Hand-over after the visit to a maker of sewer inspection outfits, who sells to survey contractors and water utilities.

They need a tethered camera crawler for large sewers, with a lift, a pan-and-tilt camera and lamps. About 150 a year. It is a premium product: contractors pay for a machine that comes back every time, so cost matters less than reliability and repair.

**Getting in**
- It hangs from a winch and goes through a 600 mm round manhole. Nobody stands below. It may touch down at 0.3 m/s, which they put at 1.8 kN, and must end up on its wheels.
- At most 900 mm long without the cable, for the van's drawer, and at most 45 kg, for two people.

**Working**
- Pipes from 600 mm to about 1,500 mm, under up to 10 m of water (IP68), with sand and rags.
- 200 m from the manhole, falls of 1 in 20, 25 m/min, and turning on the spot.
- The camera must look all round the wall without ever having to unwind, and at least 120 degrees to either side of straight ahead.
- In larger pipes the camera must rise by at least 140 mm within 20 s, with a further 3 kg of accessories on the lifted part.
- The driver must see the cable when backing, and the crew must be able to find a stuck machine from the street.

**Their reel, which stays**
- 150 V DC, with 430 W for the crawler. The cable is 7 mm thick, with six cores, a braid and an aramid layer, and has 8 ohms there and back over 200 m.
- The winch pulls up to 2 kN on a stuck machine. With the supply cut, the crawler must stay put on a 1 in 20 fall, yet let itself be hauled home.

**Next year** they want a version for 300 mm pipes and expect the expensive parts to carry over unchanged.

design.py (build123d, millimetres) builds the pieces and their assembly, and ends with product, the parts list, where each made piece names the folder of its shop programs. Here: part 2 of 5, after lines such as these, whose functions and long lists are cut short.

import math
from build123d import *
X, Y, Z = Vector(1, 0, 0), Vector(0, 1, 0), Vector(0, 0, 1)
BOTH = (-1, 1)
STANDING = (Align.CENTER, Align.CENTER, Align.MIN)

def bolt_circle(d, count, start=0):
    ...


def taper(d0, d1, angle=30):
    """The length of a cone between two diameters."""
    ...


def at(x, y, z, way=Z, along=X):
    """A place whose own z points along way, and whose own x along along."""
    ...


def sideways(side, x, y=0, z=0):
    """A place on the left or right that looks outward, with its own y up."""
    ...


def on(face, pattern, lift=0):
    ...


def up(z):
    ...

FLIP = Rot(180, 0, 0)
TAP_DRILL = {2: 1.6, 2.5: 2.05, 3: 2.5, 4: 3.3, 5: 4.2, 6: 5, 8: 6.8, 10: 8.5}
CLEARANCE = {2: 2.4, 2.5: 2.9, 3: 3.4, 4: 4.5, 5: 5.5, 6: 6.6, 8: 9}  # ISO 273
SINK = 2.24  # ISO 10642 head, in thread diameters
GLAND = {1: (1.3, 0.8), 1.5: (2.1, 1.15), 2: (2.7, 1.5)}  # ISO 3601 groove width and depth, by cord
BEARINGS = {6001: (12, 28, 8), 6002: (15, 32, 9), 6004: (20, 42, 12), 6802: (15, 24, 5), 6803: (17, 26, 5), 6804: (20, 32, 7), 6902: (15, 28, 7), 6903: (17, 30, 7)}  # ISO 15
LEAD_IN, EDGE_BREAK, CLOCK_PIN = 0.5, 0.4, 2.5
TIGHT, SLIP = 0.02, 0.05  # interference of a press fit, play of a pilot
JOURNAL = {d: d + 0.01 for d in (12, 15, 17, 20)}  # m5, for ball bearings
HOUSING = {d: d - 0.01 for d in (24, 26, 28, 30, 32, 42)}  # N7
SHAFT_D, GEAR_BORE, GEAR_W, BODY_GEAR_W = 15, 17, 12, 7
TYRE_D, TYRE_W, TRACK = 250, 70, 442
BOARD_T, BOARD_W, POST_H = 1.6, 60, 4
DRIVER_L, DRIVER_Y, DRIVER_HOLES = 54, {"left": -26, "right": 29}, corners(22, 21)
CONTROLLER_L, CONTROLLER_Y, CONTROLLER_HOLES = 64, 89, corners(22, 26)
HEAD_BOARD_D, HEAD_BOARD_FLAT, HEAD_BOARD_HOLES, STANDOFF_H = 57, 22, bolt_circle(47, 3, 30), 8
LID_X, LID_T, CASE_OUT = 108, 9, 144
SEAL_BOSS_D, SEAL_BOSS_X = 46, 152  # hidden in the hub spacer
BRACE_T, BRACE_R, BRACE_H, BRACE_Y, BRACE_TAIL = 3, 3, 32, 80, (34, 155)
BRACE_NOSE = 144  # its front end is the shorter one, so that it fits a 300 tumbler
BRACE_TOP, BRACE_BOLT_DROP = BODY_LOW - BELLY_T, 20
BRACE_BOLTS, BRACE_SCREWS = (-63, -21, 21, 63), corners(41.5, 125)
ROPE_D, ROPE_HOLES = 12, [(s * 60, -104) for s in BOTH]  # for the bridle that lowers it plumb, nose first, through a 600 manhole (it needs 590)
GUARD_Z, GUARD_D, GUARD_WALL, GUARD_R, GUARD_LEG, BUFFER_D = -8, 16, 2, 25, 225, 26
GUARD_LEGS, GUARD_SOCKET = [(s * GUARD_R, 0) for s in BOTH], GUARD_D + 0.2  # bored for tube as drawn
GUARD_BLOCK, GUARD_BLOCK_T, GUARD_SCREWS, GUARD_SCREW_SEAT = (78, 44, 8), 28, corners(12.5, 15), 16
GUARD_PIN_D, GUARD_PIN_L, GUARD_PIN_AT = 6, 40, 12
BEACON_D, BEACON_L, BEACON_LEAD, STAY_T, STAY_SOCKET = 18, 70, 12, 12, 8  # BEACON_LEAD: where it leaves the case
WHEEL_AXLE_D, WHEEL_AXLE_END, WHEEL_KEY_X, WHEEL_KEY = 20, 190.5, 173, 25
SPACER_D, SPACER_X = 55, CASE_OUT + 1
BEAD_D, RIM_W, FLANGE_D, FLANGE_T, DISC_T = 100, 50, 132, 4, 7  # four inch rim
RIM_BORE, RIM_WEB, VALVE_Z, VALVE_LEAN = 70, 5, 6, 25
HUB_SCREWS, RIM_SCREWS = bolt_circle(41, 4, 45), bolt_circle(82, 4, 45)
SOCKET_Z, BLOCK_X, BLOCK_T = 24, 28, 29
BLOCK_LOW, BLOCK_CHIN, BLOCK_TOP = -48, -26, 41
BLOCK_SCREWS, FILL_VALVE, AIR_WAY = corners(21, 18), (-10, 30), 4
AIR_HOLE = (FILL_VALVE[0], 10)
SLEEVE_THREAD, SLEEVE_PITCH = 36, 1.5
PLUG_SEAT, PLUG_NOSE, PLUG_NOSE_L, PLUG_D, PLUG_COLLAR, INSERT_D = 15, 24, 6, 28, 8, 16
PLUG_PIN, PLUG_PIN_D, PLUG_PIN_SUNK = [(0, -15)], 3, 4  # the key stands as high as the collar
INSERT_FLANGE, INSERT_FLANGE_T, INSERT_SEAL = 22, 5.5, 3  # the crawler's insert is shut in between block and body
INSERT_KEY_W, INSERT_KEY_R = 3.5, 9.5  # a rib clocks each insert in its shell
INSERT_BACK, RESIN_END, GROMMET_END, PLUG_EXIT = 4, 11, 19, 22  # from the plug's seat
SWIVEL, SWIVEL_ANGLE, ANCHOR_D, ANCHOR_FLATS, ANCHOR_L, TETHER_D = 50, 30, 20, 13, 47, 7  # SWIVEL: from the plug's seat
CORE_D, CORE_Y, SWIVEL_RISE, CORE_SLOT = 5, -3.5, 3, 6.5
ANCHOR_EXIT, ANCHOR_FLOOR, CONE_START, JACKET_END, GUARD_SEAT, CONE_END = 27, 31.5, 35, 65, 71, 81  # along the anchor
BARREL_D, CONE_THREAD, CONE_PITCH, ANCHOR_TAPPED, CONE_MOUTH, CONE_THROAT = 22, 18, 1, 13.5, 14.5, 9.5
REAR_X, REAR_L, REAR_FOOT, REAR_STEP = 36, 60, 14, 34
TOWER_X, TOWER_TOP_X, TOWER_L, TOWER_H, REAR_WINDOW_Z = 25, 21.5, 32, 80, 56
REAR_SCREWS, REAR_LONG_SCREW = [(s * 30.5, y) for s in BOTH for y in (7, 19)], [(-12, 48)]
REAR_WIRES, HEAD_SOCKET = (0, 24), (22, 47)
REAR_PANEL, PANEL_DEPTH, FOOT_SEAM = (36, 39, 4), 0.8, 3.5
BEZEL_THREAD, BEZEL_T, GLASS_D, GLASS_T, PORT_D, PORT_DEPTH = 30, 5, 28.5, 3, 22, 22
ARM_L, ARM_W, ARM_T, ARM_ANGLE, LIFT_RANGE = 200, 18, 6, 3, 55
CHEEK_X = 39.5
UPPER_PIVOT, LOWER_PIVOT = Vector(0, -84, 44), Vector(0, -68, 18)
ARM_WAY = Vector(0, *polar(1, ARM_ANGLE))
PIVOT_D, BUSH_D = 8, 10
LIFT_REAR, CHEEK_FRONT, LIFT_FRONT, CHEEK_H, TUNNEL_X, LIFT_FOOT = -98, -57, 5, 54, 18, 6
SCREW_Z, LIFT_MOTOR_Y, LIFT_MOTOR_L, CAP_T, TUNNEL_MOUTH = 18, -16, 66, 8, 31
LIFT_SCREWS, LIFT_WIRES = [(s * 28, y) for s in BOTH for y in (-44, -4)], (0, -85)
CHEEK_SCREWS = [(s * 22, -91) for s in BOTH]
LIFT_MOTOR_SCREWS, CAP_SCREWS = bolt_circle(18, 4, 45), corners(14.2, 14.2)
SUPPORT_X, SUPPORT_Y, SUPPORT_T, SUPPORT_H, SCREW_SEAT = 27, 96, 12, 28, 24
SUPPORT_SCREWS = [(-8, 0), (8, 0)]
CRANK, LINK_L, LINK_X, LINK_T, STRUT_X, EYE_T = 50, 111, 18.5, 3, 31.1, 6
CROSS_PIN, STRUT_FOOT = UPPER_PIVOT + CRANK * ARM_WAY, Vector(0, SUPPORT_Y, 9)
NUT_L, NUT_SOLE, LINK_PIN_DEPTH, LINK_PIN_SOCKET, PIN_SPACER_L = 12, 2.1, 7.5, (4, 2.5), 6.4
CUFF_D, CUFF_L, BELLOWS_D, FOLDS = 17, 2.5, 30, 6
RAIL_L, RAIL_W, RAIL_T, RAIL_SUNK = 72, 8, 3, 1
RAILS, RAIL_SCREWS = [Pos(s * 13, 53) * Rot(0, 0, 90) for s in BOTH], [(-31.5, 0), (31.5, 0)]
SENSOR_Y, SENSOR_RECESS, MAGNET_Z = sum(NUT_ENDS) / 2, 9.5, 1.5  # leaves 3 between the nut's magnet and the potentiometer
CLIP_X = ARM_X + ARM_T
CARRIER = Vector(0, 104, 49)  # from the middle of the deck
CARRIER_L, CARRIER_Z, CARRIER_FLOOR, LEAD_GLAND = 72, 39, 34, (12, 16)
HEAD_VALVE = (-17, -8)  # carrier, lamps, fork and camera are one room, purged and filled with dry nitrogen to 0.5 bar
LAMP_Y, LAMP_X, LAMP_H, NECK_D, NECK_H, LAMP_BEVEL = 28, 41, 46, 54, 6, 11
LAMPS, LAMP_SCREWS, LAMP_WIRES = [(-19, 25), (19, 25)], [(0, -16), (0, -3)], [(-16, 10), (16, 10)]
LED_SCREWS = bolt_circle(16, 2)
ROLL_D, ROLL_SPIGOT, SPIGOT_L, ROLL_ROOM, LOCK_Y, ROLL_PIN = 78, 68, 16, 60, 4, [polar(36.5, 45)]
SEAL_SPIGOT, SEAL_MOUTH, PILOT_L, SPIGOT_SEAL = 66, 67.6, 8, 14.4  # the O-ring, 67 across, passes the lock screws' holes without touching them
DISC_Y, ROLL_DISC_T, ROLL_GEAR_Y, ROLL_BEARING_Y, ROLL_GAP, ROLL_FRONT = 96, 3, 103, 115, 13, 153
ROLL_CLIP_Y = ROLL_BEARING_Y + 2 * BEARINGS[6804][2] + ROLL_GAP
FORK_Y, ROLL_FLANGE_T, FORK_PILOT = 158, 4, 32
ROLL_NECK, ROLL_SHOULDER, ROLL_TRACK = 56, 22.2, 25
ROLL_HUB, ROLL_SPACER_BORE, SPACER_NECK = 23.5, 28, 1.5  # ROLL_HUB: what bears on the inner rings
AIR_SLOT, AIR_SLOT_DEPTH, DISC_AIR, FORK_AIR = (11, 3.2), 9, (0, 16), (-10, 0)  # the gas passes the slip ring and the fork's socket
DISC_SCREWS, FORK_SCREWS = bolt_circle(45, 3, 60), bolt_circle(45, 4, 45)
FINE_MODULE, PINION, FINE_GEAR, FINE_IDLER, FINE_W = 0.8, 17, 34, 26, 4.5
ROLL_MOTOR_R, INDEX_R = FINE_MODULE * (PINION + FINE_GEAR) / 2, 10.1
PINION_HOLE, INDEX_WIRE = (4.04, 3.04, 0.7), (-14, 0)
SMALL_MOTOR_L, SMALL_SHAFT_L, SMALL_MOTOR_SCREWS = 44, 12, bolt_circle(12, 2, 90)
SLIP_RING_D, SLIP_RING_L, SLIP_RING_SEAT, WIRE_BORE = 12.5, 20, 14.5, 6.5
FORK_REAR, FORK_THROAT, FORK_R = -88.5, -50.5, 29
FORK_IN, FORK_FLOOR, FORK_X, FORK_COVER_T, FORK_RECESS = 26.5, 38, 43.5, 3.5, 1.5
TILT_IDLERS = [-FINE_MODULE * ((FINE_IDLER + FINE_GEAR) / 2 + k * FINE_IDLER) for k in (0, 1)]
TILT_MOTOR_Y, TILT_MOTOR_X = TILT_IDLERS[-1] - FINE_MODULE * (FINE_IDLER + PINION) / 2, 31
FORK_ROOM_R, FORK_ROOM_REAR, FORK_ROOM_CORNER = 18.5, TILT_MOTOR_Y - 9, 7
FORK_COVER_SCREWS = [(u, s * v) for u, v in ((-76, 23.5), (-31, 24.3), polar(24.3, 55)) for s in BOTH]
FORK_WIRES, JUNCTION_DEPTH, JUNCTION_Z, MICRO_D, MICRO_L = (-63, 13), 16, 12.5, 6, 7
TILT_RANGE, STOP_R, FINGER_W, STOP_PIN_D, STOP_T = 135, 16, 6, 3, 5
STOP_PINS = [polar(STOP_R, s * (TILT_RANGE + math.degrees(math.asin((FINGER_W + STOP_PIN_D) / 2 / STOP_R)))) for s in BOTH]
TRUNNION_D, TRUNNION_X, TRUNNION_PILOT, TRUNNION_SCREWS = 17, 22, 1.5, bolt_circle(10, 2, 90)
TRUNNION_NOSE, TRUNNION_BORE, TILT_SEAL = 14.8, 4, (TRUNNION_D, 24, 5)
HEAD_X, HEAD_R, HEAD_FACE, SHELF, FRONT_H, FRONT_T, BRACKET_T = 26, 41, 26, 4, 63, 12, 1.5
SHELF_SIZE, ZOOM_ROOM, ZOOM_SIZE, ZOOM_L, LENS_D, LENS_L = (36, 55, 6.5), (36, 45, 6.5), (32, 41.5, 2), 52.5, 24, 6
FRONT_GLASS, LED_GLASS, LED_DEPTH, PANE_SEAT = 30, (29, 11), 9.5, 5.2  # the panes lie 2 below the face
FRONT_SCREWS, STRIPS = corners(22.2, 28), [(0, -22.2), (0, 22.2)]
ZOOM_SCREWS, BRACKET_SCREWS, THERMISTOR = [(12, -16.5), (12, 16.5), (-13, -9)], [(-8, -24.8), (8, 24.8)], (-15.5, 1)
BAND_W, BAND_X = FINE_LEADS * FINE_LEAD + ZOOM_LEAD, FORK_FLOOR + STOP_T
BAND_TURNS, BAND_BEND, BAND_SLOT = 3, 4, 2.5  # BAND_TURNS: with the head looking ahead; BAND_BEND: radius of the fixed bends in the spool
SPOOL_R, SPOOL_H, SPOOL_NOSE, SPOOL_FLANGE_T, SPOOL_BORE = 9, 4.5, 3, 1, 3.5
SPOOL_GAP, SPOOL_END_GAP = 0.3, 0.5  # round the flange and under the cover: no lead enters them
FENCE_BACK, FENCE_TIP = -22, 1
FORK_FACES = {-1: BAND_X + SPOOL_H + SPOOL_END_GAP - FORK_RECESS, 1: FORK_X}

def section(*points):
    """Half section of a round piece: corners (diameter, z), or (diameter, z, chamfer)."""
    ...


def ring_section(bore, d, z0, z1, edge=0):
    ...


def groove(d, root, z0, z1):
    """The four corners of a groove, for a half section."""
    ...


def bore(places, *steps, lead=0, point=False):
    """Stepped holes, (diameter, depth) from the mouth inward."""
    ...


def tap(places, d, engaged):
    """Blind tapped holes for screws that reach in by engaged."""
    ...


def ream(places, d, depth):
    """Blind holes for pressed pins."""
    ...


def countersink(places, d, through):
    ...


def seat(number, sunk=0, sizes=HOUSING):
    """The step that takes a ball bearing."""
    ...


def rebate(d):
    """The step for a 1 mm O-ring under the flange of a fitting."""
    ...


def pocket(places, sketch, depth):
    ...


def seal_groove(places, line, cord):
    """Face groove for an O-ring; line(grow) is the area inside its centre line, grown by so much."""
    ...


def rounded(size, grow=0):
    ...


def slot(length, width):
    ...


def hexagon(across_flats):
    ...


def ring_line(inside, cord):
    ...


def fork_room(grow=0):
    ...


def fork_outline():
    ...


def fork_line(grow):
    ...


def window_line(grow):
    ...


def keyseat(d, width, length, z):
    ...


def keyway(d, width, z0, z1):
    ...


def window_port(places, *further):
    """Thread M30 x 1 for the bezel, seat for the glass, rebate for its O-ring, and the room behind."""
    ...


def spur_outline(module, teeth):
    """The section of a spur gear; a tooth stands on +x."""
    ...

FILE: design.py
def make_brace():
    """The tray under the body that ties the two cases together; z = 0 on its upper face."""
    bend = LID_X - BRACE_T - BRACE_R
    half = [(BRACE_TAIL[0], -BRACE_TAIL[1]), (bend - 4, -BRACE_Y), (LID_X, -BRACE_Y), (LID_X, BRACE_Y), (bend - 4, BRACE_Y), BRACE_TAIL]
    with BuildPart() as brace:
        with BuildSketch(Plane.XZ):
            with Locations((0, -BRACE_H)):
                RectangleRounded(2 * LID_X, 2 * BRACE_H, BRACE_R + BRACE_T)
                RectangleRounded(2 * (LID_X - BRACE_T), 2 * (BRACE_H - BRACE_T), BRACE_R, mode=Mode.SUBTRACT)
                Rectangle(2 * LID_X, BRACE_H, align=(Align.CENTER, Align.MAX), mode=Mode.SUBTRACT)
        extrude(amount=BRACE_TAIL[1], both=True)
        with BuildSketch():
            Polygon(*half, *[(-x, -y) for x, y in half], align=None)
        extrude(amount=-BRACE_H, mode=Mode.INTERSECT)
        split(bisect_by=Plane.XZ.offset(-BRACE_NOSE))
        bore(on(up(0), BRACE_SCREWS), (6, BRACE_T))
        bore(on(up(0), ROPE_HOLES), (ROPE_D, BRACE_T))
        bore([sideways(side, LID_X, y, -BRACE_BOLT_DROP) for side in BOTH for y in BRACE_BOLTS], (CLEARANCE[8], BRACE_T))
    return brace.part


# ==== Nose guard

def make_guard_block():
    """Sockets for the guard's legs, which stand on the body's face, and a blind thread for the beacon between them"""
    face = up(GUARD_BLOCK_T)
    with BuildPart() as block:
        extrude(rounded(GUARD_BLOCK), GUARD_BLOCK_T)
        chamfer(block.edges().group_by(Axis.Z)[-1], LEAD_IN)
        bore(on(face, GUARD_LEGS), (GUARD_SOCKET, GUARD_BLOCK_T), lead=1)
        bore([face], (12, 10.5), (10.5, 13), point=True)  # M12 x 1.5
        bore(on(face, GUARD_SCREWS), (10.5, GUARD_BLOCK_T - GUARD_SCREW_SEAT), (CLEARANCE[6], GUARD_BLOCK_T))
        bore([at(x, GUARD_BLOCK[1] / 2, GUARD_PIN_AT, Y) for x, _ in GUARD_LEGS], (GUARD_PIN_D, GUARD_BLOCK[1]))
    return block.part


def hairpin(outside, inside, start):
    """A tube along the guard, from start on one leg round to the other."""
    with BuildPart() as tube:
        with BuildLine(Plane.XZ):
            Line((-GUARD_R, start), (-GUARD_R, GUARD_LEG))
            ThreePointArc((-GUARD_R, GUARD_LEG), (0, GUARD_LEG + GUARD_R), (GUARD_R, GUARD_LEG))
            Line((GUARD_R, GUARD_LEG), (GUARD_R, start))
        with BuildSketch(Plane((-GUARD_R, 0, start))):
            Circle(outside / 2)
            Circle(inside / 2, mode=Mode.SUBTRACT)
        sweep()
    return tube.part


def make_nose_guard():
    """Leads the camera by 34 with its buffer, flanks the beacon, and is the front handle"""
    with BuildPart() as guard:
        add(hairpin(GUARD_D, GUARD_D - 2 * GUARD_WALL, 0))
        bore([at(x, GUARD_D, GUARD_PIN_AT, Y) for x, _ in GUARD_LEGS], (GUARD_PIN_D, 2 * GUARD_D))
    return guard.part


def make_beacon_stay():
    """Ties the beacon's tip to both legs of the guard"""
    height = GUARD_D + 12
    with BuildPart() as stay:
        extrude(rounded((GUARD_BLOCK[0], height, GUARD_BLOCK[2])), STAY_T)
        bore(on(FLIP, GUARD_LEGS), (GUARD_D + 0.5, STAY_T), lead=LEAD_IN)
        bore([FLIP], (BEACON_D + 0.4, STAY_SOCKET), lead=LEAD_IN)
        bore([at(x, height / 2, STAY_T / 2, Y) for x, _ in GUARD_LEGS], (4, height / 2))
    return stay.part


# ==== Wheels

def make_hub_spacer():
    """Its skirt runs round the case's seal boss and keeps grit from the lip."""
    length, skirt = WHEEL_AXLE_END - SPACER_X, SEAL_BOSS_X + 1 - SPACER_X
    with BuildPart() as spacer:
        revolve(section((SEAL_BOSS_D + 1.5, 0, LEAD_IN), (SPACER_D - SLIP, 0, LEAD_IN), (SPACER_D - SLIP, length, LEAD_IN), (WHEEL_AXLE_D + SLIP, length, LEAD_IN),
                        (WHEEL_AXLE_D + SLIP, skirt, 1), (SEAL_BOSS_D + 1.5, skirt)), Axis.Z)
        keyway(WHEEL_AXLE_D, 6, skirt, length)
        tap(on(up(length), HUB_SCREWS), 6, 10.5)
    return spacer.part


def make_inner_rim():
    """z = 0 in the middle of the tyre, +z outward."""
    bead, hub = -RIM_W / 2, WHEEL_AXLE_END - TRACK / 2
    with BuildPart() as rim:
        revolve(section((CLEARANCE[8], hub), (SPACER_D, hub), (SPACER_D, bead - DISC_T, LEAD_IN), (BEAD_D + 10, bead - DISC_T), (FLANGE_D, bead - FLANGE_T),
                        (FLANGE_D, bead, 1), (BEAD_D, bead), (BEAD_D, 0, LEAD_IN), (RIM_BORE, 0, LEAD_IN), (RIM_BORE, bead), (CLEARANCE[8], bead)), Axis.Z)
        bore(on(up(bead), HUB_SCREWS), (CLEARANCE[6], DISC_T))
        tap(on(up(0), RIM_SCREWS), 5, 11)
    return rim.part


def make_outer_rim():
    bead, well = RIM_W / 2, BEAD_D - 7
    with BuildPart() as rim:
        revolve(section((60, -2), (RIM_BORE - SLIP, -2, LEAD_IN), (RIM_BORE - SLIP, 0), (BEAD_D, 0, LEAD_IN), (BEAD_D, bead), (FLANGE_D, bead, 1),
                        (FLANGE_D, bead + FLANGE_T, 1), (well, bead + FLANGE_T, 2), (well, RIM_WEB), (60, RIM_WEB, LEAD_IN)), Axis.Z)
        pocket([Pos(BEAD_D / 2, 0, -2) * FLIP], slot(54, 10), VALVE_Z + 7)  # for the valve
        bore(on(up(RIM_WEB), RIM_SCREWS), (CLEARANCE[5], RIM_WEB))
    return rim.part


# ==== Tether connector

def insert_key(play=0):
    return Pos(0, INSERT_KEY_R / 2) * Rot(0, 0, 90) * slot(INSERT_KEY_R - play, INSERT_KEY_W - play)


def make_connector_block():
    """z = 0 on the body, +z rearward, y up."""
    face = up(BLOCK_T)
    with BuildPart() as block:
        with Locations((0, BLOCK_CHIN)):
            Box(2 * BLOCK_X, BLOCK_TOP - BLOCK_CHIN, BLOCK_T, align=(Align.CENTER, Align.MIN, Align.MIN))
        fillet(block.edges().filter_by(Axis.Z).group_by(Axis.Y)[-1], 4)
        with BuildSketch(Plane.XZ.offset(-BLOCK_CHIN)) as chin:
            Rectangle(2 * BLOCK_X, BLOCK_T, align=(Align.CENTER, Align.MIN))
            chamfer(chin.vertices().group_by(Axis.Y)[-1], 15)
        extrude(amount=BLOCK_CHIN - BLOCK_LOW)
        bore([face], (SLEEVE_THREAD, PLUG_SEAT - 2.4), (SLEEVE_THREAD - SLEEVE_PITCH, PLUG_SEAT))
        bore([face * up(-PLUG_SEAT)], (PLUG_NOSE, PLUG_NOSE_L), (INSERT_D, BLOCK_T - PLUG_SEAT), lead=LEAD_IN)
        ream(on(face, PLUG_PIN, -PLUG_SEAT), PLUG_PIN_D, PLUG_PIN_SUNK)
        bore([FLIP], (INSERT_FLANGE, INSERT_FLANGE_T), lead=0.8)
        pocket([face * up(-PLUG_SEAT)], insert_key(), BLOCK_T - PLUG_SEAT)
        seal_groove([FLIP], ring_line(34, 2), 2)
        bore(on(face, BLOCK_SCREWS), (9.5, 7), (CLEARANCE[5], BLOCK_T))
        # air passes from the fill valve down a plugged cross hole into the body
        bore(on(face, [FILL_VALVE]), rebate(6), (6, 7.5), (TAP_DRILL[6], BLOCK_T - AIR_WAY + 0.5), point=True)
        bore([at(FILL_VALVE[0], BLOCK_TOP, AIR_WAY, Y)], (4, 5.5), (TAP_DRILL[4], BLOCK_TOP - AIR_HOLE[1]), point=True)
        bore([Pos(*AIR_HOLE) * FLIP], (2.7, AIR_WAY), point=True)
    return block.part


def make_plug_body():
    """z = 0 on its seat. The slot's floor stops the anchor level, and its end wall upright."""
    end, wall = SWIVEL + 10, SWIVEL + SWIVEL_RISE - math.sqrt(ANCHOR_D**2 - CORE_SLOT**2) / 2
    with BuildPart() as plug:
        revolve(section((INSERT_D, 0.2 - PLUG_NOSE_L, LEAD_IN), (PLUG_NOSE - SLIP, 0.2 - PLUG_NOSE_L, LEAD_IN), *groove(PLUG_NOSE - SLIP, PLUG_NOSE - 2 * GLAND[1.5][1], -4.1, -2),
                        (PLUG_NOSE - SLIP, 0), (34.3, 0, LEAD_IN), (34.3, PLUG_COLLAR), (PLUG_D, PLUG_COLLAR), (PLUG_D, end, 1.5), (0, end),
                        (0, RESIN_END), (INSERT_D - 0.8, RESIN_END), (INSERT_D - 0.8, INSERT_BACK), (INSERT_D, INSERT_BACK)), Axis.Z)
        pocket([up(INSERT_BACK)], insert_key(), INSERT_BACK + PLUG_NOSE_L)
        bore([Pos(0, CORE_Y, RESIN_END) * FLIP], (8, GROMMET_END - RESIN_END), (CORE_SLOT - 0.1, PLUG_EXIT + 3 - RESIN_END))
        pocket([Pos(0, ANCHOR_D / 2, end)], rounded((ANCHOR_FLATS + 1.4, 2 * ANCHOR_D, 3.5)), end - wall)
        pocket([at(0, PLUG_D / 2, SWIVEL, Y, Z)], slot(2 * (SWIVEL - PLUG_EXIT), CORE_SLOT), PLUG_D / 2 - CORE_Y + 4)
        bore([at(PLUG_D / 2, SWIVEL_RISE, SWIVEL, X, Z)], (5 - TIGHT, PLUG_D))
        pocket([Pos(u, v - 3, PLUG_COLLAR) * Rot(0, 0, 90) for u, v in PLUG_PIN], slot(PLUG_PIN_D + 6.4, PLUG_PIN_D + 0.2), PLUG_COLLAR)  # keyway
    return plug.part


def make_sleeve_nut():
    neck = PLUG_SEAT - PLUG_COLLAR + 0.5
    with BuildPart() as nut:
        revolve(section((PLUG_D + 0.2, 0, LEAD_IN), (SLEEVE_THREAD, 0, 1), *groove(SLEEVE_THREAD, SLEEVE_THREAD - 2.2, neck - 2, neck)[:3],
                        (42, neck), (42, neck + 6, 1), (PLUG_D + 0.2, neck + 6, LEAD_IN)), Axis.Z)
        bore(on(up(neck + 6), bolt_circle(34.6, 6)), (3.1, 3), point=True)  # for a pin spanner
    return nut.part


def make_tether_anchor():
    """The anchor cone screws into its barrel, M18 x 1; z = 0 at the swivel pins."""
    r, way = ANCHOR_D / 2, CORE_D + 0.5
    with BuildPart() as anchor:
        revolve(section((way, -6), (12, -6), (ANCHOR_D, 0), (ANCHOR_D, ANCHOR_EXIT + 2), (BARREL_D, ANCHOR_EXIT + 4), (BARREL_D, ANCHOR_L, 0.3), (way, ANCHOR_L)), Axis.Z)
        bore([up(ANCHOR_L)], (CONE_THREAD, ANCHOR_TAPPED), (CONE_THREAD - CONE_PITCH, ANCHOR_L - ANCHOR_FLOOR))
        with Locations(*[(side * (ANCHOR_FLATS + r) / 2, 0) for side in BOTH]):
            Box(r, ANCHOR_D, 32, mode=Mode.SUBTRACT)
        bore([at(r, SWIVEL_RISE, 0, X, Z)], (5.1, ANCHOR_D))
        pocket([at(0, r, 0, Y, Z)], slot(2 * ANCHOR_EXIT, CORE_D + 1), r + 4)  # room for the inner jacket's bend
    return anchor.part


def make_anchor_cone():
    """The tether's aramid is broomed and potted in a cone 30 long, so that the pull wedges the resin tight"""
    relief, neck, flats = groove(CONE_THREAD, CONE_THREAD - 1.5, ANCHOR_L - 2, ANCHOR_L)[:3], 15, 19
    with BuildPart() as cone:
        revolve(section((CONE_MOUTH, CONE_START), (CONE_THREAD, CONE_START, 0.7), *relief, (BARREL_D, ANCHOR_L, 0.3), (BARREL_D, ANCHOR_L + 11), (neck, GUARD_SEAT),
                        (neck, CONE_END, LEAD_IN), (12, CONE_END, LEAD_IN), (12, GUARD_SEAT), (CONE_THROAT, GUARD_SEAT), (CONE_THROAT, JACKET_END)), Axis.Z)
        with Locations(*[(side * (flats + 4) / 2, 0, ANCHOR_L + 3) for side in BOTH]):
            Box(4, BARREL_D, GUARD_SEAT - ANCHOR_L, align=STANDING, mode=Mode.SUBTRACT)  # for a spanner
    return cone.part


# ==== Rear camera

def make_rear_housing():
    with BuildPart() as housing:
        Box(2 * REAR_X, REAR_L, REAR_STEP, align=(Align.CENTER, Align.MIN, Align.MIN))
        chamfer(housing.edges().filter_by(Axis.Z), 2)
        chamfer(housing.edges().group_by(Axis.Z)[0], 1.5)
        with BuildSketch(Plane.XZ):  # sloping shoulders
            Polygon((REAR_X - 4.5, REAR_STEP), (REAR_X, REAR_STEP - 10), (REAR_X, REAR_STEP), align=None)
            mirror(about=Plane.YZ)
        extrude(amount=-REAR_L, mode=Mode.SUBTRACT)
        pocket([Pos(side * (TOWER_X + 20), 0, REAR_STEP) for side in BOTH], rounded((40, 2 * TOWER_L, 8.5)), REAR_STEP - REAR_FOOT)
        with BuildSketch(Plane.XZ) as tower:
            flank = (TOWER_X, REAR_STEP), (TOWER_X, REAR_STEP + 6), (TOWER_TOP_X, TOWER_H)
            Polygon(*flank, *[(-x, z) for x, z in flank[::-1]], align=None)
            fillet(tower.vertices().group_by(Axis.Y)[-1], 6)
        extrude(amount=-TOWER_L)
        pocket([at(0, 0, REAR_WINDOW_Z, -Y)], rounded(REAR_PANEL), PANEL_DEPTH)
        with Locations((0, 0, REAR_FOOT)):  # the seam between foot and tower
            Box(2 * REAR_X, 2 * PANEL_DEPTH, FOOT_SEAM, align=STANDING, mode=Mode.SUBTRACT)
        window_port([at(0, 0, REAR_WINDOW_Z, -Y)], (18, TOWER_L - 4))
        bore(on(up(REAR_FOOT), REAR_SCREWS), (CLEARANCE[4], REAR_FOOT))
        bore(on(up(REAR_STEP), REAR_LONG_SCREW), (8, REAR_STEP - REAR_FOOT), (CLEARANCE[4], REAR_STEP))
        bore(on(up(REAR_STEP), [HEAD_SOCKET]), rebate(12), (12, 9.5), (11, REAR_STEP))  # M12 x 1
        bore([Pos(*REAR_WIRES) * FLIP], (7.5, REAR_WINDOW_Z - 5))  # wire way
    return housing.part


def make_bezel():
    with BuildPart() as bezel:
        revolve(section((PORT_D, 0), (BEZEL_THREAD, 0, 0.7), (BEZEL_THREAD, BEZEL_T, 0.7), (PORT_D, BEZEL_T)), Axis.Z)
        bore(on(up(BEZEL_T), bolt_circle(25.3, 2)), (1.5, 2), point=True)  # for a pin spanner
    return bezel.part


# ==== Lift

def make_lift_housing():
    """A block with the arms on its flanks, and a sealed tunnel for the motor"""
    front, rear = at(0, LIFT_FRONT, SCREW_Z, Y), at(0, LIFT_REAR, SCREW_Z, -Y)
    with BuildPart() as housing:
        for half_width, corner, height in ((TUNNEL_X, 8.5, 2 * SCREW_Z), (33, 3.5, LIFT_FOOT)):
            with BuildSketch() as plan:
                with Locations((0, LIFT_REAR)):
                    Rectangle(2 * CHEEK_X, CHEEK_FRONT - LIFT_REAR, align=(Align.CENTER, Align.MIN))
                    Rectangle(2 * half_width, LIFT_FRONT - LIFT_REAR, align=(Align.CENTER, Align.MIN))
                fillet([v for v in plan.vertices().group_by(Axis.Y)[1] if abs(v.X) < CHEEK_X - 1], corner)
            extrude(amount=height)
        with Locations((0, LIFT_REAR)):
            Box(2 * CHEEK_X, CHEEK_FRONT - LIFT_REAR, CHEEK_H, align=(Align.CENTER, Align.MIN, Align.MIN))
        chamfer(housing.edges().group_by(Axis.Z)[-1], 2)
        bore([rear], (TUNNEL_MOUTH, GLAND[1.5][0]), (BEZEL_THREAD, 7.5), (BEZEL_THREAD - 1, LIFT_MOTOR_Y - LIFT_REAR), lead=0.3)
        bore([front], seat(6001), (24, LIFT_FRONT - LIFT_MOTOR_Y - 3), (12, LIFT_FRONT - LIFT_MOTOR_Y), lead=0.3)
        bore(on(front, LIFT_MOTOR_SCREWS, LIFT_MOTOR_Y + 3 - LIFT_FRONT), (CLEARANCE[2.5], 3))
        tap(on(front, CAP_SCREWS), 3, 6)
        tap([sideways(side, CHEEK_X, p.Y, p.Z) for side in BOTH for p in (UPPER_PIVOT, LOWER_PIVOT)], 6, 11)
        tap([Pos(0, UPPER_PIVOT.Y, CHEEK_H)], 6, 13)
        bore(on(up(LIFT_FOOT), LIFT_SCREWS), (CLEARANCE[4], LIFT_FOOT))
        bore(on(up(CHEEK_H), CHEEK_SCREWS), (8, CHEEK_H - SCREW_SEAT), (CLEARANCE[4], CHEEK_H))
        bore([Pos(*LIFT_WIRES) * FLIP], (9, 6))
    return housing.part


def make_tunnel_plug():
    """z = 0 under its head; the O-ring in the thread's relief seals in the tunnel's plain mouth"""
    relief = groove(BEZEL_THREAD, TUNNEL_MOUTH - 2 * GLAND[1.5][1], -GLAND[1.5][0], 0)[:3]
    with BuildPart() as plug:
        revolve(section((0, -6), (BEZEL_THREAD, -6, 0.7), *relief, (34, 0), (34, 1.5, LEAD_IN), (0, 1.5)), Axis.Z)
        bore(on(up(1.5), bolt_circle(18, 2)), (3.1, 3), point=True)
    return plug.part


def make_seal_cap():
    """Takes the lift screw's pull"""
    with BuildPart() as cap:
        extrude(rounded((2 * TUNNEL_X - 0.6, 2 * SCREW_Z - 0.6, 3)), CAP_T)
        revolve(ring_section(0, CUFF_D, 1, CAP_T + CUFF_L, 0.3), Axis.Z)
        bore([FLIP], (22, 1.5), (19, 6.5), (13, CAP_T + CUFF_L))
        seal_groove([FLIP], ring_line(30, 1.5), 1.5)
        bore(on(FLIP, CAP_SCREWS), (CLEARANCE[3], CAP_T))
    return cap.part


THREAD_START, THREAD_END = CAP_T + 5, SUPPORT_Y - SUPPORT_T / 2 - 1.5 - LIFT_FRONT


def make_lift_screw():
    """M10, self-locking, in grease under two bellows; z = 0 on the front of its bearing"""
    collar, end = -BEARINGS[6001][2], THREAD_END + 7
    with BuildPart() as screw:
        revolve(section((0, collar - 6), (15, collar - 6, LEAD_IN), (15, collar), (JOURNAL[12], collar), *groove(JOURNAL[12], 11.5, 0, 1.1), (JOURNAL[12], THREAD_START - 3, 0.8), (8, THREAD_START - 3),
                        (8, THREAD_START), (10, THREAD_START), (10, THREAD_END, 1), (6 - SLIP, THREAD_END), (6 - SLIP, end, LEAD_IN), (0, end)), Axis.Z)
        pocket([up(collar - 6) * FLIP], slot(30, 4), 5.5)  # for the flats of the motor's shaft
        pocket([up(end)], slot(12, 1.2), 1.5)  # a screwdriver winds a dead lift up, once the head is freed from the lower arms and tipped back
    return screw.part


def make_lift_nut():
    """Slides on two wear strips; its origin is on the screw"""
    length = NUT_L + 2 * CUFF_L
    front = at(0, length / 2, 0, Y, Z)
    with BuildPart() as nut:
        with Locations((0, 0, NUT_SOLE - SCREW_Z)):
            Box(2 * TUNNEL_X, NUT_L, SCREW_Z - NUT_SOLE + 10, align=STANDING)
        chamfer(nut.edges().filter_by(Axis.Y), 1)
        Cylinder(CUFF_D / 2, length, rotation=(90, 0, 0))
        bore([front], (10, length))
        bore([front * Pos(6.75, 0)], (1.5, length))  # the bellows breathe into each other
        tap([sideways(side, TUNNEL_X) for side in BOTH], 6, LINK_PIN_DEPTH)
        bore([up(MAGNET_Z - SCREW_Z) * FLIP], (8.1, 5))
    return nut.part


def make_wear_strip():
    """Carries the nut 2 mm above the deck, so that sand passes under it"""
    with BuildPart() as strip:
        extrude(slot(RAIL_L, RAIL_W), RAIL_T)
        countersink(on(up(RAIL_T), RAIL_SCREWS), 3, RAIL_T)
    return strip.part


def make_screw_support():
    rear = at(0, -SUPPORT_T / 2, SCREW_Z, -Y)
    with BuildPart() as support:
        Box(2 * SUPPORT_X, SUPPORT_T, SUPPORT_H, align=STANDING)
        chamfer(support.edges().filter_by(Axis.Y).group_by(Axis.Z)[-1], 7)
        with Locations(rear):
            Cylinder(CUFF_D / 2, CUFF_L, align=STANDING)
        bore([rear * up(CUFF_L)], (13, CUFF_L))
        bore([rear], (8, 6), (7.8, 6.6), (6.5, SUPPORT_T), lead=0.3)  # the step keeps the bush in
        bore(on(up(SUPPORT_H), SUPPORT_SCREWS), (7.5, SUPPORT_H - SCREW_SEAT), (CLEARANCE[4], SUPPORT_H))
        tap([sideways(side, SUPPORT_X, 0, STRUT_FOOT.Z) for side in BOTH], 6, 11)
    return support.part


def bar(length, width, thickness, holes):
    with BuildPart() as link:
        extrude(Pos(length / 2, 0) * slot(length + width, width), thickness)
        for u, d in holes:
            bore([Pos(u, 0, thickness)], (d, thickness))
    return link.part


def make_upper_arm():
    return bar(ARM_L, ARM_W, ARM_T, [(0, BUSH_D), (CRANK, PIVOT_D), (ARM_L, BUSH_D)])


def make_lower_arm():
    return bar(ARM_L, ARM_W, ARM_T, [(0, BUSH_D), (ARM_L, BUSH_D)])


def make_push_link():
    return bar(LINK_L, 16, LINK_T, [(0, BUSH_D), (LINK_L, BUSH_D)])


def make_cross_pin():
    """Joins the upper arms and takes the links and struts"""
    d = PIVOT_D - SLIP
    with BuildPart() as pin:
        revolve(section((0, 0), (11, 0), (11, LINK_X - 0.1), (d, LINK_X - 0.1, 0.4), *groove(d, 6, CLIP_X, CLIP_X + 0.8), (d, CLIP_X + 3, LEAD_IN), (0, CLIP_X + 3)), Axis.Z)  # DIN 6799 groove
        mirror(about=Plane.XY)
    return pin.part


def make_link_pin():
    """A shoulder screw whose low head passes the strut; z = 0 on the nut's flank"""
    neck, (across, deep) = LINK_X + LINK_T + 0.1 - TUNNEL_X, LINK_PIN_SOCKET
    head = neck + 1.2
    with BuildPart() as pin:
        revolve(section((0, -LINK_PIN_DEPTH), (6, -LINK_PIN_DEPTH, 0.6), *groove(6, 4.7, -1.5, 0)[:3], (PIVOT_D - SLIP, 0), (PIVOT_D - SLIP, neck), (11.5, neck),
                        (11.5, head, 0.3), (0, head)), Axis.Z)
        bore([up(head)], (across + 0.1, deep + 0.5), point=True)
        pocket([up(head)], hexagon(across), deep)
    return pin.part


def sleeve(inside, outside, length, edge=0):
    with BuildPart() as ring:
        revolve(ring_section(inside, outside, 0, length, edge), Axis.Z)
    return ring.part


def make_pin_spacer():
    return sleeve(PIVOT_D + 0.2, 13, PIN_SPACER_L)

# ==== Head

def make_carrier():
    front, rear, top = at(0, CARRIER_L, 0, Y, Z), at(0, 0, 0, -Y), Pos(0, LAMP_Y, CARRIER_Z)
    pivots = [p + ARM_L * ARM_WAY - CARRIER for p in (UPPER_PIVOT, LOWER_PIVOT)]
    with BuildPart() as carrier:
        Box(2 * CHEEK_X, CARRIER_L, 2 * CARRIER_Z, align=(Align.CENTER, Align.MIN, Align.CENTER))
        chamfer(carrier.edges().filter_by(Axis.Y).group_by(Axis.Z)[-1], 12)
        chamfer(carrier.edges().filter_by(Axis.Y).group_by(Axis.Z)[0], 9)
        chamfer(carrier.edges().group_by(Axis.Y)[0], 4)
        bore([front], (ROLL_SPIGOT, PILOT_L), (SEAL_SPIGOT, SPIGOT_L + 0.5), (ROLL_ROOM, CARRIER_L - CARRIER_FLOOR), lead=LEAD_IN)
        with Locations(front * up(-PILOT_L) * FLIP):  # lead-in for the O-ring
            Cone(SEAL_MOUTH / 2, SEAL_SPIGOT / 2, taper(SEAL_MOUTH, SEAL_SPIGOT), align=STANDING, mode=Mode.SUBTRACT)
        ream(on(front, ROLL_PIN), CLOCK_PIN, 3.5)
        bore([sideways(side, CHEEK_X, CARRIER_L - LOCK_Y) for side in BOTH] + [at(0, CARRIER_L - LOCK_Y, -CARRIER_Z, -Z)], (4, 7))
        tap([sideways(side, CHEEK_X, p.Y, p.Z) for side in BOTH for p in pivots], 6, 11)
        tap(on(at(0, CARRIER_FLOOR, 0, Y, -X), HEAD_BOARD_HOLES), 3, 6)
        bore(on(rear, [LEAD_GLAND]), rebate(12), (12, 10.5), (10.5, CARRIER_FLOOR))  # M12 x 1.5
        bore(on(rear, [HEAD_VALVE]), rebate(6), (6, 7.5), (TAP_DRILL[6], CARRIER_FLOOR))
        tap(on(top, LAMP_SCREWS), 5, 8)
        bore(on(top, LAMP_WIRES), (5.8, 17))
    return carrier.part


def make_lamp_head():
    ports = [at(x, LAMP_Y, z, Y) for x, z in LAMPS]
    with BuildPart() as head:
        with BuildSketch(Plane.XY.offset(NECK_H)) as plan:
            Rectangle(2 * LAMP_X, 2 * LAMP_Y)
            chamfer(plan.vertices().group_by(Axis.Y)[0], 13)
            fillet(plan.vertices(), 6)
        extrude(amount=LAMP_H - NECK_H)
        fillet(head.edges().group_by(Axis.Z)[-1], 5)
        with BuildSketch(Plane.YZ):  # a 30 degree bevel along the top of its back
            Polygon((-LAMP_Y, LAMP_H), (-LAMP_Y, LAMP_H - LAMP_BEVEL), (LAMP_BEVEL * math.tan(math.radians(30)) - LAMP_Y, LAMP_H), align=None)
        extrude(amount=LAMP_X, both=True, mode=Mode.SUBTRACT)
        Cylinder(NECK_D / 2, NECK_H, align=STANDING)
        # two lamps look forward
        window_port(ports)
        tap([place for port in ports for place in on(port, LED_SCREWS, -PORT_DEPTH)], 3, 4.2)
        bore(on(up(LAMP_H), LAMP_SCREWS), (9.5, 9), (CLEARANCE[5], LAMP_H))
        wires = [place * FLIP for place in on(up(0), LAMP_WIRES)]
        bore(wires, (5.8, 18))  # a lamp's plug passes
        seal_groove(wires, ring_line(9, 1.5), 1.5)
    return head.part


def make_roll_housing():
    """z = 0 on the carrier's front, +x toward the roll motor"""
    ledge, seat_z, clip, front = (y - CARRIER_L for y in (DISC_Y + ROLL_DISC_T, ROLL_BEARING_Y, ROLL_CLIP_Y, ROLL_FRONT))
    spigot, nose, step = ROLL_SPIGOT - SLIP, SEAL_SPIGOT - 2 * SLIP, 0.3 - PILOT_L
    with BuildPart() as housing:
        revolve(section((ROLL_ROOM, -SPIGOT_L, LEAD_IN), (nose, -SPIGOT_L, LEAD_IN), *groove(nose, SEAL_SPIGOT - 2 * GLAND[2][1], -SPIGOT_SEAL, GLAND[2][0] - SPIGOT_SEAL),
                        (nose, step), (spigot, step, 0.3),
                        *groove(spigot, ROLL_SPIGOT - 2, -LOCK_Y - 2, -LOCK_Y + 2), (spigot, 0), (ROLL_D, 0), (ROLL_D, ledge), (ROLL_NECK, ledge + 20), (ROLL_NECK, front, 1),
                        (35, front, LEAD_IN), (35, front - 7), (HOUSING[32], front - 7, LEAD_IN), *groove(HOUSING[32], 33.7, clip + 1.3, clip), (HOUSING[32], seat_z), (28, seat_z),  # DIN 472 groove
                        (28, seat_z - 2), (31, seat_z - 2), (31, ledge), (ROLL_ROOM, ledge)), Axis.Z)
        bore([Pos(ROLL_MOTOR_R, 0, ledge) * FLIP], (17, 10))
        tap(on(up(ledge) * FLIP, DISC_SCREWS), 3, 5)
        bore([place * FLIP for place in on(up(0), ROLL_PIN)], (CLOCK_PIN + 0.1, 3), point=True)
    return housing.part


def make_roll_shaft():
    """z = 0 behind its rear bearing; an ISO 6194 cone leads the seal's lips onto their track"""
    gear, shoulder, face = (y - ROLL_BEARING_Y for y in (ROLL_GEAR_Y, ROLL_CLIP_Y, FORK_Y))
    cone = shoulder + 1  # clear of the circlip's lugs
    with BuildPart() as shaft:
        revolve(section((WIRE_BORE, gear - 3), (SHAFT_D - TIGHT, gear - 3, LEAD_IN), *groove(SHAFT_D - TIGHT, 14.3, gear - 1.1, gear), (SHAFT_D - TIGHT, 0.2), (JOURNAL[20], 0.2, LEAD_IN),  # DIN 471 groove
                        (JOURNAL[20], shoulder), (ROLL_SHOULDER, shoulder), (ROLL_SHOULDER, cone), (ROLL_TRACK, cone + taper(ROLL_SHOULDER, ROLL_TRACK, 25)), (ROLL_TRACK, face - ROLL_FLANGE_T),
                        (54, face - ROLL_FLANGE_T, LEAD_IN), (54, face), (FORK_PILOT - SLIP, face), (FORK_PILOT - SLIP, face + 1.5, LEAD_IN), (WIRE_BORE, face + 1.5)), Axis.Z)
        keyseat(SHAFT_D, 5, 10, gear / 2)
        pocket([up(gear - 3) * FLIP * Rot(0, 0, 90)], slot(*AIR_SLOT), AIR_SLOT_DEPTH)
        countersink(on(up(face - ROLL_FLANGE_T) * FLIP, FORK_SCREWS), 3, ROLL_FLANGE_T)
    return shaft.part


def make_bearing_spacer():
    return sleeve(ROLL_SPACER_BORE, 31.8, ROLL_GAP)


def make_shaft_spacer():
    """Between the roll bearings' inner rings, faced as a pair with the outer spacer; its collar keeps it centred until the shaft comes"""
    inside, collar = BEARINGS[6804][0] + 2 * SLIP, ROLL_SPACER_BORE - 0.6
    with BuildPart() as spacer:
        revolve(section((inside, 0, LEAD_IN), (ROLL_HUB, 0), (ROLL_HUB, SPACER_NECK), (collar, SPACER_NECK, LEAD_IN), (collar, ROLL_GAP - SPACER_NECK, LEAD_IN),
                        (ROLL_HUB, ROLL_GAP - SPACER_NECK), (ROLL_HUB, ROLL_GAP), (inside, ROLL_GAP, LEAD_IN)), Axis.Z)
    return spacer.part


def make_motor_disc():
    """Carries the roll motor, the slip ring and the index sensor"""
    face, motor = up(ROLL_DISC_T), Pos(ROLL_MOTOR_R, 0, ROLL_DISC_T)
    with BuildPart() as disc:
        Cylinder((ROLL_ROOM - 2 * SLIP) / 2, ROLL_DISC_T, align=STANDING)
        chamfer(disc.edges().group_by(Axis.Z)[-1], LEAD_IN)
        bore([face], (SLIP_RING_SEAT, ROLL_DISC_T))
        bore([motor], (6, ROLL_DISC_T))
        bore(on(face, [INDEX_WIRE, DISC_AIR]), (4, ROLL_DISC_T))
        countersink(on(motor, SMALL_MOTOR_SCREWS), 2, ROLL_DISC_T)
        bore(on(face, DISC_SCREWS), (CLEARANCE[3], ROLL_DISC_T))
    return disc.part


def make_camera_pinion():
    with BuildPart() as gear:
        extrude(spur_outline(FINE_MODULE, PINION), FINE_W)
        pocket([up(FINE_W)], rounded(PINION_HOLE), FINE_W)  # for the flats of the motor's shaft
    return gear.part


def make_roll_gear():
    length = ROLL_BEARING_Y - ROLL_GEAR_Y
    with BuildPart() as gear:
        extrude(spur_outline(FINE_MODULE, FINE_GEAR), FINE_W + 0.5)
        Cylinder(ROLL_HUB / 2, length, align=STANDING)
        bore([up(length)], (SHAFT_D, length), lead=LEAD_IN)
        keyway(SHAFT_D, 5, 0, length)
        bore([Pos(-INDEX_R, 0) * FLIP], (3.1, 2))
    return gear.part


def make_tilt_gear():
    face = FINE_W + 0.5
    with BuildPart() as gear:
        extrude(up(face) * spur_outline(FINE_MODULE, FINE_GEAR), -FINE_W)
        Cylinder(19.5 / 2, face, align=STANDING)
        bore([FLIP], (TRUNNION_D + SLIP, TRUNNION_PILOT))
        countersink(on(up(face), TRUNNION_SCREWS), 2.5, face)
        bore([up(face)], (3.1, 2))
    return gear.part


def make_tilt_idler():
    with BuildPart() as gear:
        extrude(spur_outline(FINE_MODULE, FINE_IDLER), FINE_W)
        revolve(ring_section(0, 9, -0.4, FORK_X + FORK_RECESS - FORK_FLOOR - 0.7), Axis.Z)
        Hole((4 + 0.03) / 2)
    return gear.part


def make_stop_plate():
    """Its finger ends the tilt at two pins; the flange keeps the leads off them, and the spool's slot turns the spiral's inner end"""
    top = STOP_T + SPOOL_H
    with BuildPart() as plate:
        with BuildSketch(Plane.XY.offset(0.5)) as outline:
            Circle(11)
            Rectangle(STOP_R + 1.5, FINGER_W, align=(Align.MIN, Align.CENTER))
            fillet([v for v in outline.vertices() if 0 < v.X < STOP_R], 2)
        extrude(amount=STOP_T - 0.5)
        Cylinder(19.5 / 2, 0.5, align=STANDING)
        revolve(ring_section(0, 2 * (FORK_ROOM_R - SPOOL_GAP), STOP_T - SPOOL_FLANGE_T, STOP_T), Axis.Z)
        with BuildSketch(Plane.XY.offset(STOP_T)):
            Circle(SPOOL_R)
            Rectangle(SPOOL_R, BAND_SLOT, align=(Align.MIN, Align.CENTER), mode=Mode.SUBTRACT)
        extrude(amount=SPOOL_H)
        fillet(plate.edges().filter_by(Axis.Z).group_by(Axis.Z)[-1].group_by(Axis.X)[-1], SPOOL_NOSE)
        bore([FLIP], (TRUNNION_D + SLIP, TRUNNION_PILOT))
        bore([up(top)], (SPOOL_BORE, top))  # for the leads and the head's gas; it is kept free of potting
        countersink(on(up(top), TRUNNION_SCREWS), 2.5, top)
    return plate.part


def make_trunnion():
    """Its ISO 6194 cone leads it through the seal's lips, and then squeezes an O-ring by a fifth into the corner of the head's socket"""
    length, journal = FORK_FLOOR + TRUNNION_PILOT - TRUNNION_X, JOURNAL[TRUNNION_D]
    with BuildPart() as trunnion:
        revolve(section((TRUNNION_BORE, 0), (TRUNNION_NOSE, 0), (journal, taper(TRUNNION_NOSE, journal)), (journal, length, 0.3), (TRUNNION_BORE, length)), Axis.Z)
        bore(on(up(length), TRUNNION_SCREWS), (2.7, length))
    return trunnion.part


def fork_side(side, x):
    """A face of a fork arm, with its own x forward."""
    return at(side * x, 0, 0, side * X, Y)


def make_fork():
    rear, arm = at(0, FORK_REAR, 0, -Y), FORK_FLOOR - FORK_IN
    left, left_depth = fork_side(-1, FORK_FACES[-1]), FORK_FACES[-1] - FORK_FLOOR
    with BuildPart() as fork:
        extrude(Plane.YZ.offset(-FORK_FACES[-1]) * fork_outline(), sum(FORK_FACES.values()))
        with Locations((0, FORK_THROAT)):
            Box(2 * FORK_IN, FORK_R - FORK_THROAT, 2 * FORK_R, align=(Align.CENTER, Align.MIN, Align.CENTER), mode=Mode.SUBTRACT)
        pocket([fork_side(1, FORK_X)], fork_room(), FORK_X - FORK_FLOOR)
        # on the left a fence closes the spiral's well; the band passes one end of it, and the gas the other
        pocket([left], fork_room(), left_depth - STOP_T)
        bore([left], (2 * FORK_ROOM_R, left_depth))
        pocket([left * Pos((FORK_ROOM_REAR + FENCE_BACK) / 2, 0)], rounded((FENCE_BACK - FORK_ROOM_REAR, 2 * FORK_ROOM_R, FORK_ROOM_CORNER)), left_depth)
        with BuildSketch(Plane(fork_side(-1, BAND_X))) as fence:
            Rectangle(-FENCE_BACK, 2 * (FORK_ROOM_R - BAND_SLOT), align=(Align.MAX, Align.CENTER))
            Circle(FORK_ROOM_R, mode=Mode.SUBTRACT)
            fillet(fence.vertices(), FENCE_TIP)
        extrude(amount=SPOOL_H)
        for side in BOTH:
            face = fork_side(side, FORK_FACES[side])
            seal_groove([face], fork_line, 1.5)
            tap(on(face, FORK_COVER_SCREWS), 2.5, 4.5)
            bore([fork_side(side, FORK_FLOOR)], seat(6803), (TILT_SEAL[1], arm - 1), (18, arm), lead=0.3)
        motor = fork_side(1, FORK_FLOOR) * Pos(TILT_MOTOR_Y, 0)
        bore([fork_side(-1, FORK_FLOOR) * Pos(TILT_MOTOR_Y, 0)], (17, FORK_FLOOR + TILT_MOTOR_X))
        bore([motor], (6, FORK_FLOOR - TILT_MOTOR_X))
        countersink(on(motor, SMALL_MOTOR_SCREWS), 2, FORK_FLOOR - TILT_MOTOR_X)
        ream([fork_side(1, FORK_FLOOR) * Pos(y, 0) for y in TILT_IDLERS], 4, 5.5)
        ream(on(fork_side(-1, FORK_FLOOR), STOP_PINS), STOP_PIN_D, 4.5)
        bore([sideways(1, FORK_FLOOR, *FORK_WIRES)], (7, 2 * FORK_FLOOR))
        bore([rear], (FORK_PILOT, JUNCTION_DEPTH))  # room for the slip ring's plug and the slack of its lead
        bore([rear * Pos(0, JUNCTION_Z, -JUNCTION_DEPTH)], (MICRO_D + 0.1, MICRO_L + 1.5))
        bore(on(rear, [FORK_AIR], -JUNCTION_DEPTH), (3.8, 5))
        seal_groove([rear], ring_line(35, 1.5), 1.5)
        tap(on(rear, FORK_SCREWS), 3, 6)
    return fork.part


def make_fork_cover():
    with BuildPart() as cover:
        extrude(fork_outline(), FORK_COVER_T)
        chamfer(cover.edges().group_by(Axis.Z)[-1], 1.5)
        pocket([FLIP], fork_room(), FORK_RECESS)
        countersink(on(up(FORK_COVER_T), FORK_COVER_SCREWS), 2.5, FORK_COVER_T)
    return cover.part


def make_camera_head():
    face = at(0, HEAD_FACE, 0, Y)
    with BuildPart() as head:
        with BuildSketch(Plane.YZ):
            Circle(HEAD_R)
            with Locations((HEAD_FACE, 0)):
                Rectangle(HEAD_R, 2 * HEAD_R, align=(Align.MIN, Align.CENTER), mode=Mode.SUBTRACT)
        extrude(amount=HEAD_X, both=True)
        pocket([face], rounded(SHELF_SIZE), SHELF)
        pocket([face], rounded(ZOOM_ROOM), SHELF + ZOOM_L + 0.5)
        seal_groove([face], window_line, 1.5)
        tap(on(face, FRONT_SCREWS), 2.5, 4)
        tap(on(face, BRACKET_SCREWS, -SHELF), 2, 3.5)
        for side in BOTH:
            bore([fork_side(side, HEAD_X)], (TRUNNION_D + SLIP, HEAD_X - TRUNNION_X), (4.5, 8), lead=0.3)
            bore(on(fork_side(side, TRUNNION_X), TRUNNION_SCREWS), (2.5, 5))
    return head.part


def make_front_plate():
    """The lens and each LED strip have a well and a window of their own; the LEDs' heat goes into this plate"""
    face = up(FRONT_T)
    with BuildPart() as plate:
        Box(2 * HEAD_X, FRONT_H, FRONT_T, align=STANDING)
        chamfer(plate.edges().group_by(Axis.Z)[-1], LEAD_IN)
        bore([face], (FRONT_GLASS + 0.2, PANE_SEAT), (LENS_D + 2, FRONT_T))
        pocket(on(face, STRIPS), slot(*[size + 0.2 for size in LED_GLASS]), PANE_SEAT)
        pocket(on(face, STRIPS), slot(*[size - 3.4 for size in LED_GLASS]), LED_DEPTH)
        bore(on(face, STRIPS), (CLEARANCE[2], FRONT_T))
        countersink(on(face, FRONT_SCREWS), 2.5, FRONT_T)
    return plate.part


def make_camera_bracket():
    """Carries the zoom module and its thermistor"""
    face = up(BRACKET_T)
    with BuildPart() as bracket:
        extrude(rounded(SHELF_SIZE, -0.25), BRACKET_T)
        bore([face], (LENS_D + 1, BRACKET_T))
        bore(on(face, BRACKET_SCREWS + ZOOM_SCREWS), (CLEARANCE[2], BRACKET_T))
        pocket(on(face, [(-SHELF_SIZE[0] / 2, 9)]), slot(6, 4), BRACKET_T)  # for the LEDs' lead
    return bracket.part


def make_controller_board():
    with BuildPart() as board:
        Box(BOARD_W, CONTROLLER_L, BOARD_T, align=STANDING)
        bore(on(up(BOARD_T), CONTROLLER_HOLES), (3.2, BOARD_T))
    return board.part


def make_driver_board():
    with BuildPart() as board:
        Box(BOARD_W, DRIVER_L, BOARD_T, align=STANDING)
        bore(on(up(BOARD_T), DRIVER_HOLES), (3.2, BOARD_T))
    return board.part


def make_head_board():
    with BuildPart() as board:
        Cylinder(HEAD_BOARD_D / 2, BOARD_T, align=STANDING)
        split(bisect_by=Plane.XZ.offset(-HEAD_BOARD_FLAT))  # the leads pass over the flat
        bore(on(up(BOARD_T), HEAD_BOARD_HOLES), (3.2, BOARD_T))
    return board.part


# ==== Bought parts

HEX_KEY = {2: 1.5, 2.5: 2, 3: 2.5, 4: 3, 5: 4, 6: 5, 8: 6}
LOW_HEX_KEY = {2: 1.3, 2.5: 1.5, 3: 2, 4: 2.5, 5: 3, 6: 4, 8: 5}
CAP_HEAD = {2: 3.8, 2.5: 4.5, 3: 5.5, 4: 7, 5: 8.5, 6: 10, 8: 13}
BUTTON_HEAD = {3: (5.7, 1.65), 4: (7.6, 2.2), 5: (9.5, 2.75), 8: (14, 4.4)}


def make_cap_screw(d, length):
    with BuildPart() as screw:
        revolve(section((0, -length), (d, -length, 0.1 * d), (d, 0), (CAP_HEAD[d], 0), (CAP_HEAD[d], d, 0.1 * d), (0, d)), Axis.Z)
        pocket([up(d)], hexagon(HEX_KEY[d]), 0.55 * d)
    return screw.part


def make_button_screw(d, length):
    head, high = BUTTON_HEAD[d]
    with BuildPart() as screw:
        with BuildSketch(Plane.XZ):
            with BuildLine():
                Polyline((0.4 * d, high), (0, high), (0, -length), (0.4 * d, -length), (d / 2, 0.1 * d - length), (d / 2, 0), (head / 2, 0), (head / 2, 0.15 * high))
                RadiusArc((0.4 * d, high), (head / 2, 0.15 * high), 0.6 * head)
            make_face()
        revolve(axis=Axis.Z)
        pocket([up(high)], hexagon(LOW_HEX_KEY[d]), 0.6 * high)
    return screw.part


def make_sunk_screw(d, length):
    with BuildPart() as screw:
        revolve(section((0, -length), (d, -length, 0.1 * d), (d, (1 - SINK) * d / 2), (SINK * d, 0), (0, 0)), Axis.Z)
        pocket([up(0)], hexagon(LOW_HEX_KEY[d]), 0.44 * d)
    return screw.part


def make_set_screw(d, length):
    with BuildPart() as screw:
        revolve(section((0, -length), (d, -length, 0.12 * d), (d, 0), (0, 0)), Axis.Z)
        pocket([up(0)], hexagon(d / 2), 0.4 * length)
    return screw.part


def make_shoulder_screw():
    with BuildPart() as screw:
        revolve(section((0, -11), (6, -11, 0.6), (6, -2.6), (4.6, -2.6), (4.6, 0), (PIVOT_D - 0.03, 0), (PIVOT_D - 0.03, 8), (13, 8), (13, 13.5, 0.5), (0, 13.5)), Axis.Z)
        pocket([up(13.5)], hexagon(4), 3.3)
    return screw.part


def make_flanged_bush():
    with BuildPart() as bush:
        revolve(section((PIVOT_D + TIGHT, -1), (15, -1), (15, 0), (BUSH_D, 0), (BUSH_D, 6.5, 0.4), (PIVOT_D + TIGHT, 6.5)), Axis.Z)
    return bush.part


def make_dowel(d, length):
    return sleeve(0, d, length, min(0.1 * d, 0.6))


def make_magnet(d, length):
    return sleeve(0, d, length, 0.15)


def make_key(width, length):
    with BuildPart() as key:
        extrude(slot(length, width), width)
    return key.part


def make_square_key(width, length):
    with BuildPart() as key:
        Box(length, width, width, align=STANDING)
    return key.part


def make_bearing_ring(number, outer):
    inside, outside, width = BEARINGS[number]
    parting = inside + 0.32 * (outside - inside)
    with BuildPart() as ring:
        if outer:
            revolve(section((parting + 0.4, 0), (outside, 0, 0.3), (outside, width, 0.3), (parting + 0.4, width)), Axis.Z)
        else:
            revolve(section((inside, 0, 0.3), (parting, 0), (parting, width), (inside, width, 0.3)), Axis.Z)
    return ring.part


def make_needle_cup(inside, outside, width):
    return sleeve(inside + 0.04, outside, width, 0.3)


def make_twin_seal(d, outside, width):
    """Two sprung lips back to back, with grease between: one keeps water out, the other air in."""
    wall = outside - d
    half = [(d + 0.25 * wall, 0.45), (d, 0.22), (d, 0.14), (d + 0.2 * wall, 0.05), (d + 0.4 * wall, 0.05), (d + 0.4 * wall, 0.4), (d + 0.75 * wall, 0.4), (d + 0.75 * wall, 0)]
    with BuildPart() as seal:
        revolve(section(*[(across, z * width) for across, z in half], (outside, 0, 0.3), (outside, width, 0.3), *[(across, (1 - z) * width) for across, z in half[::-1]]), Axis.Z)
    return seal.part
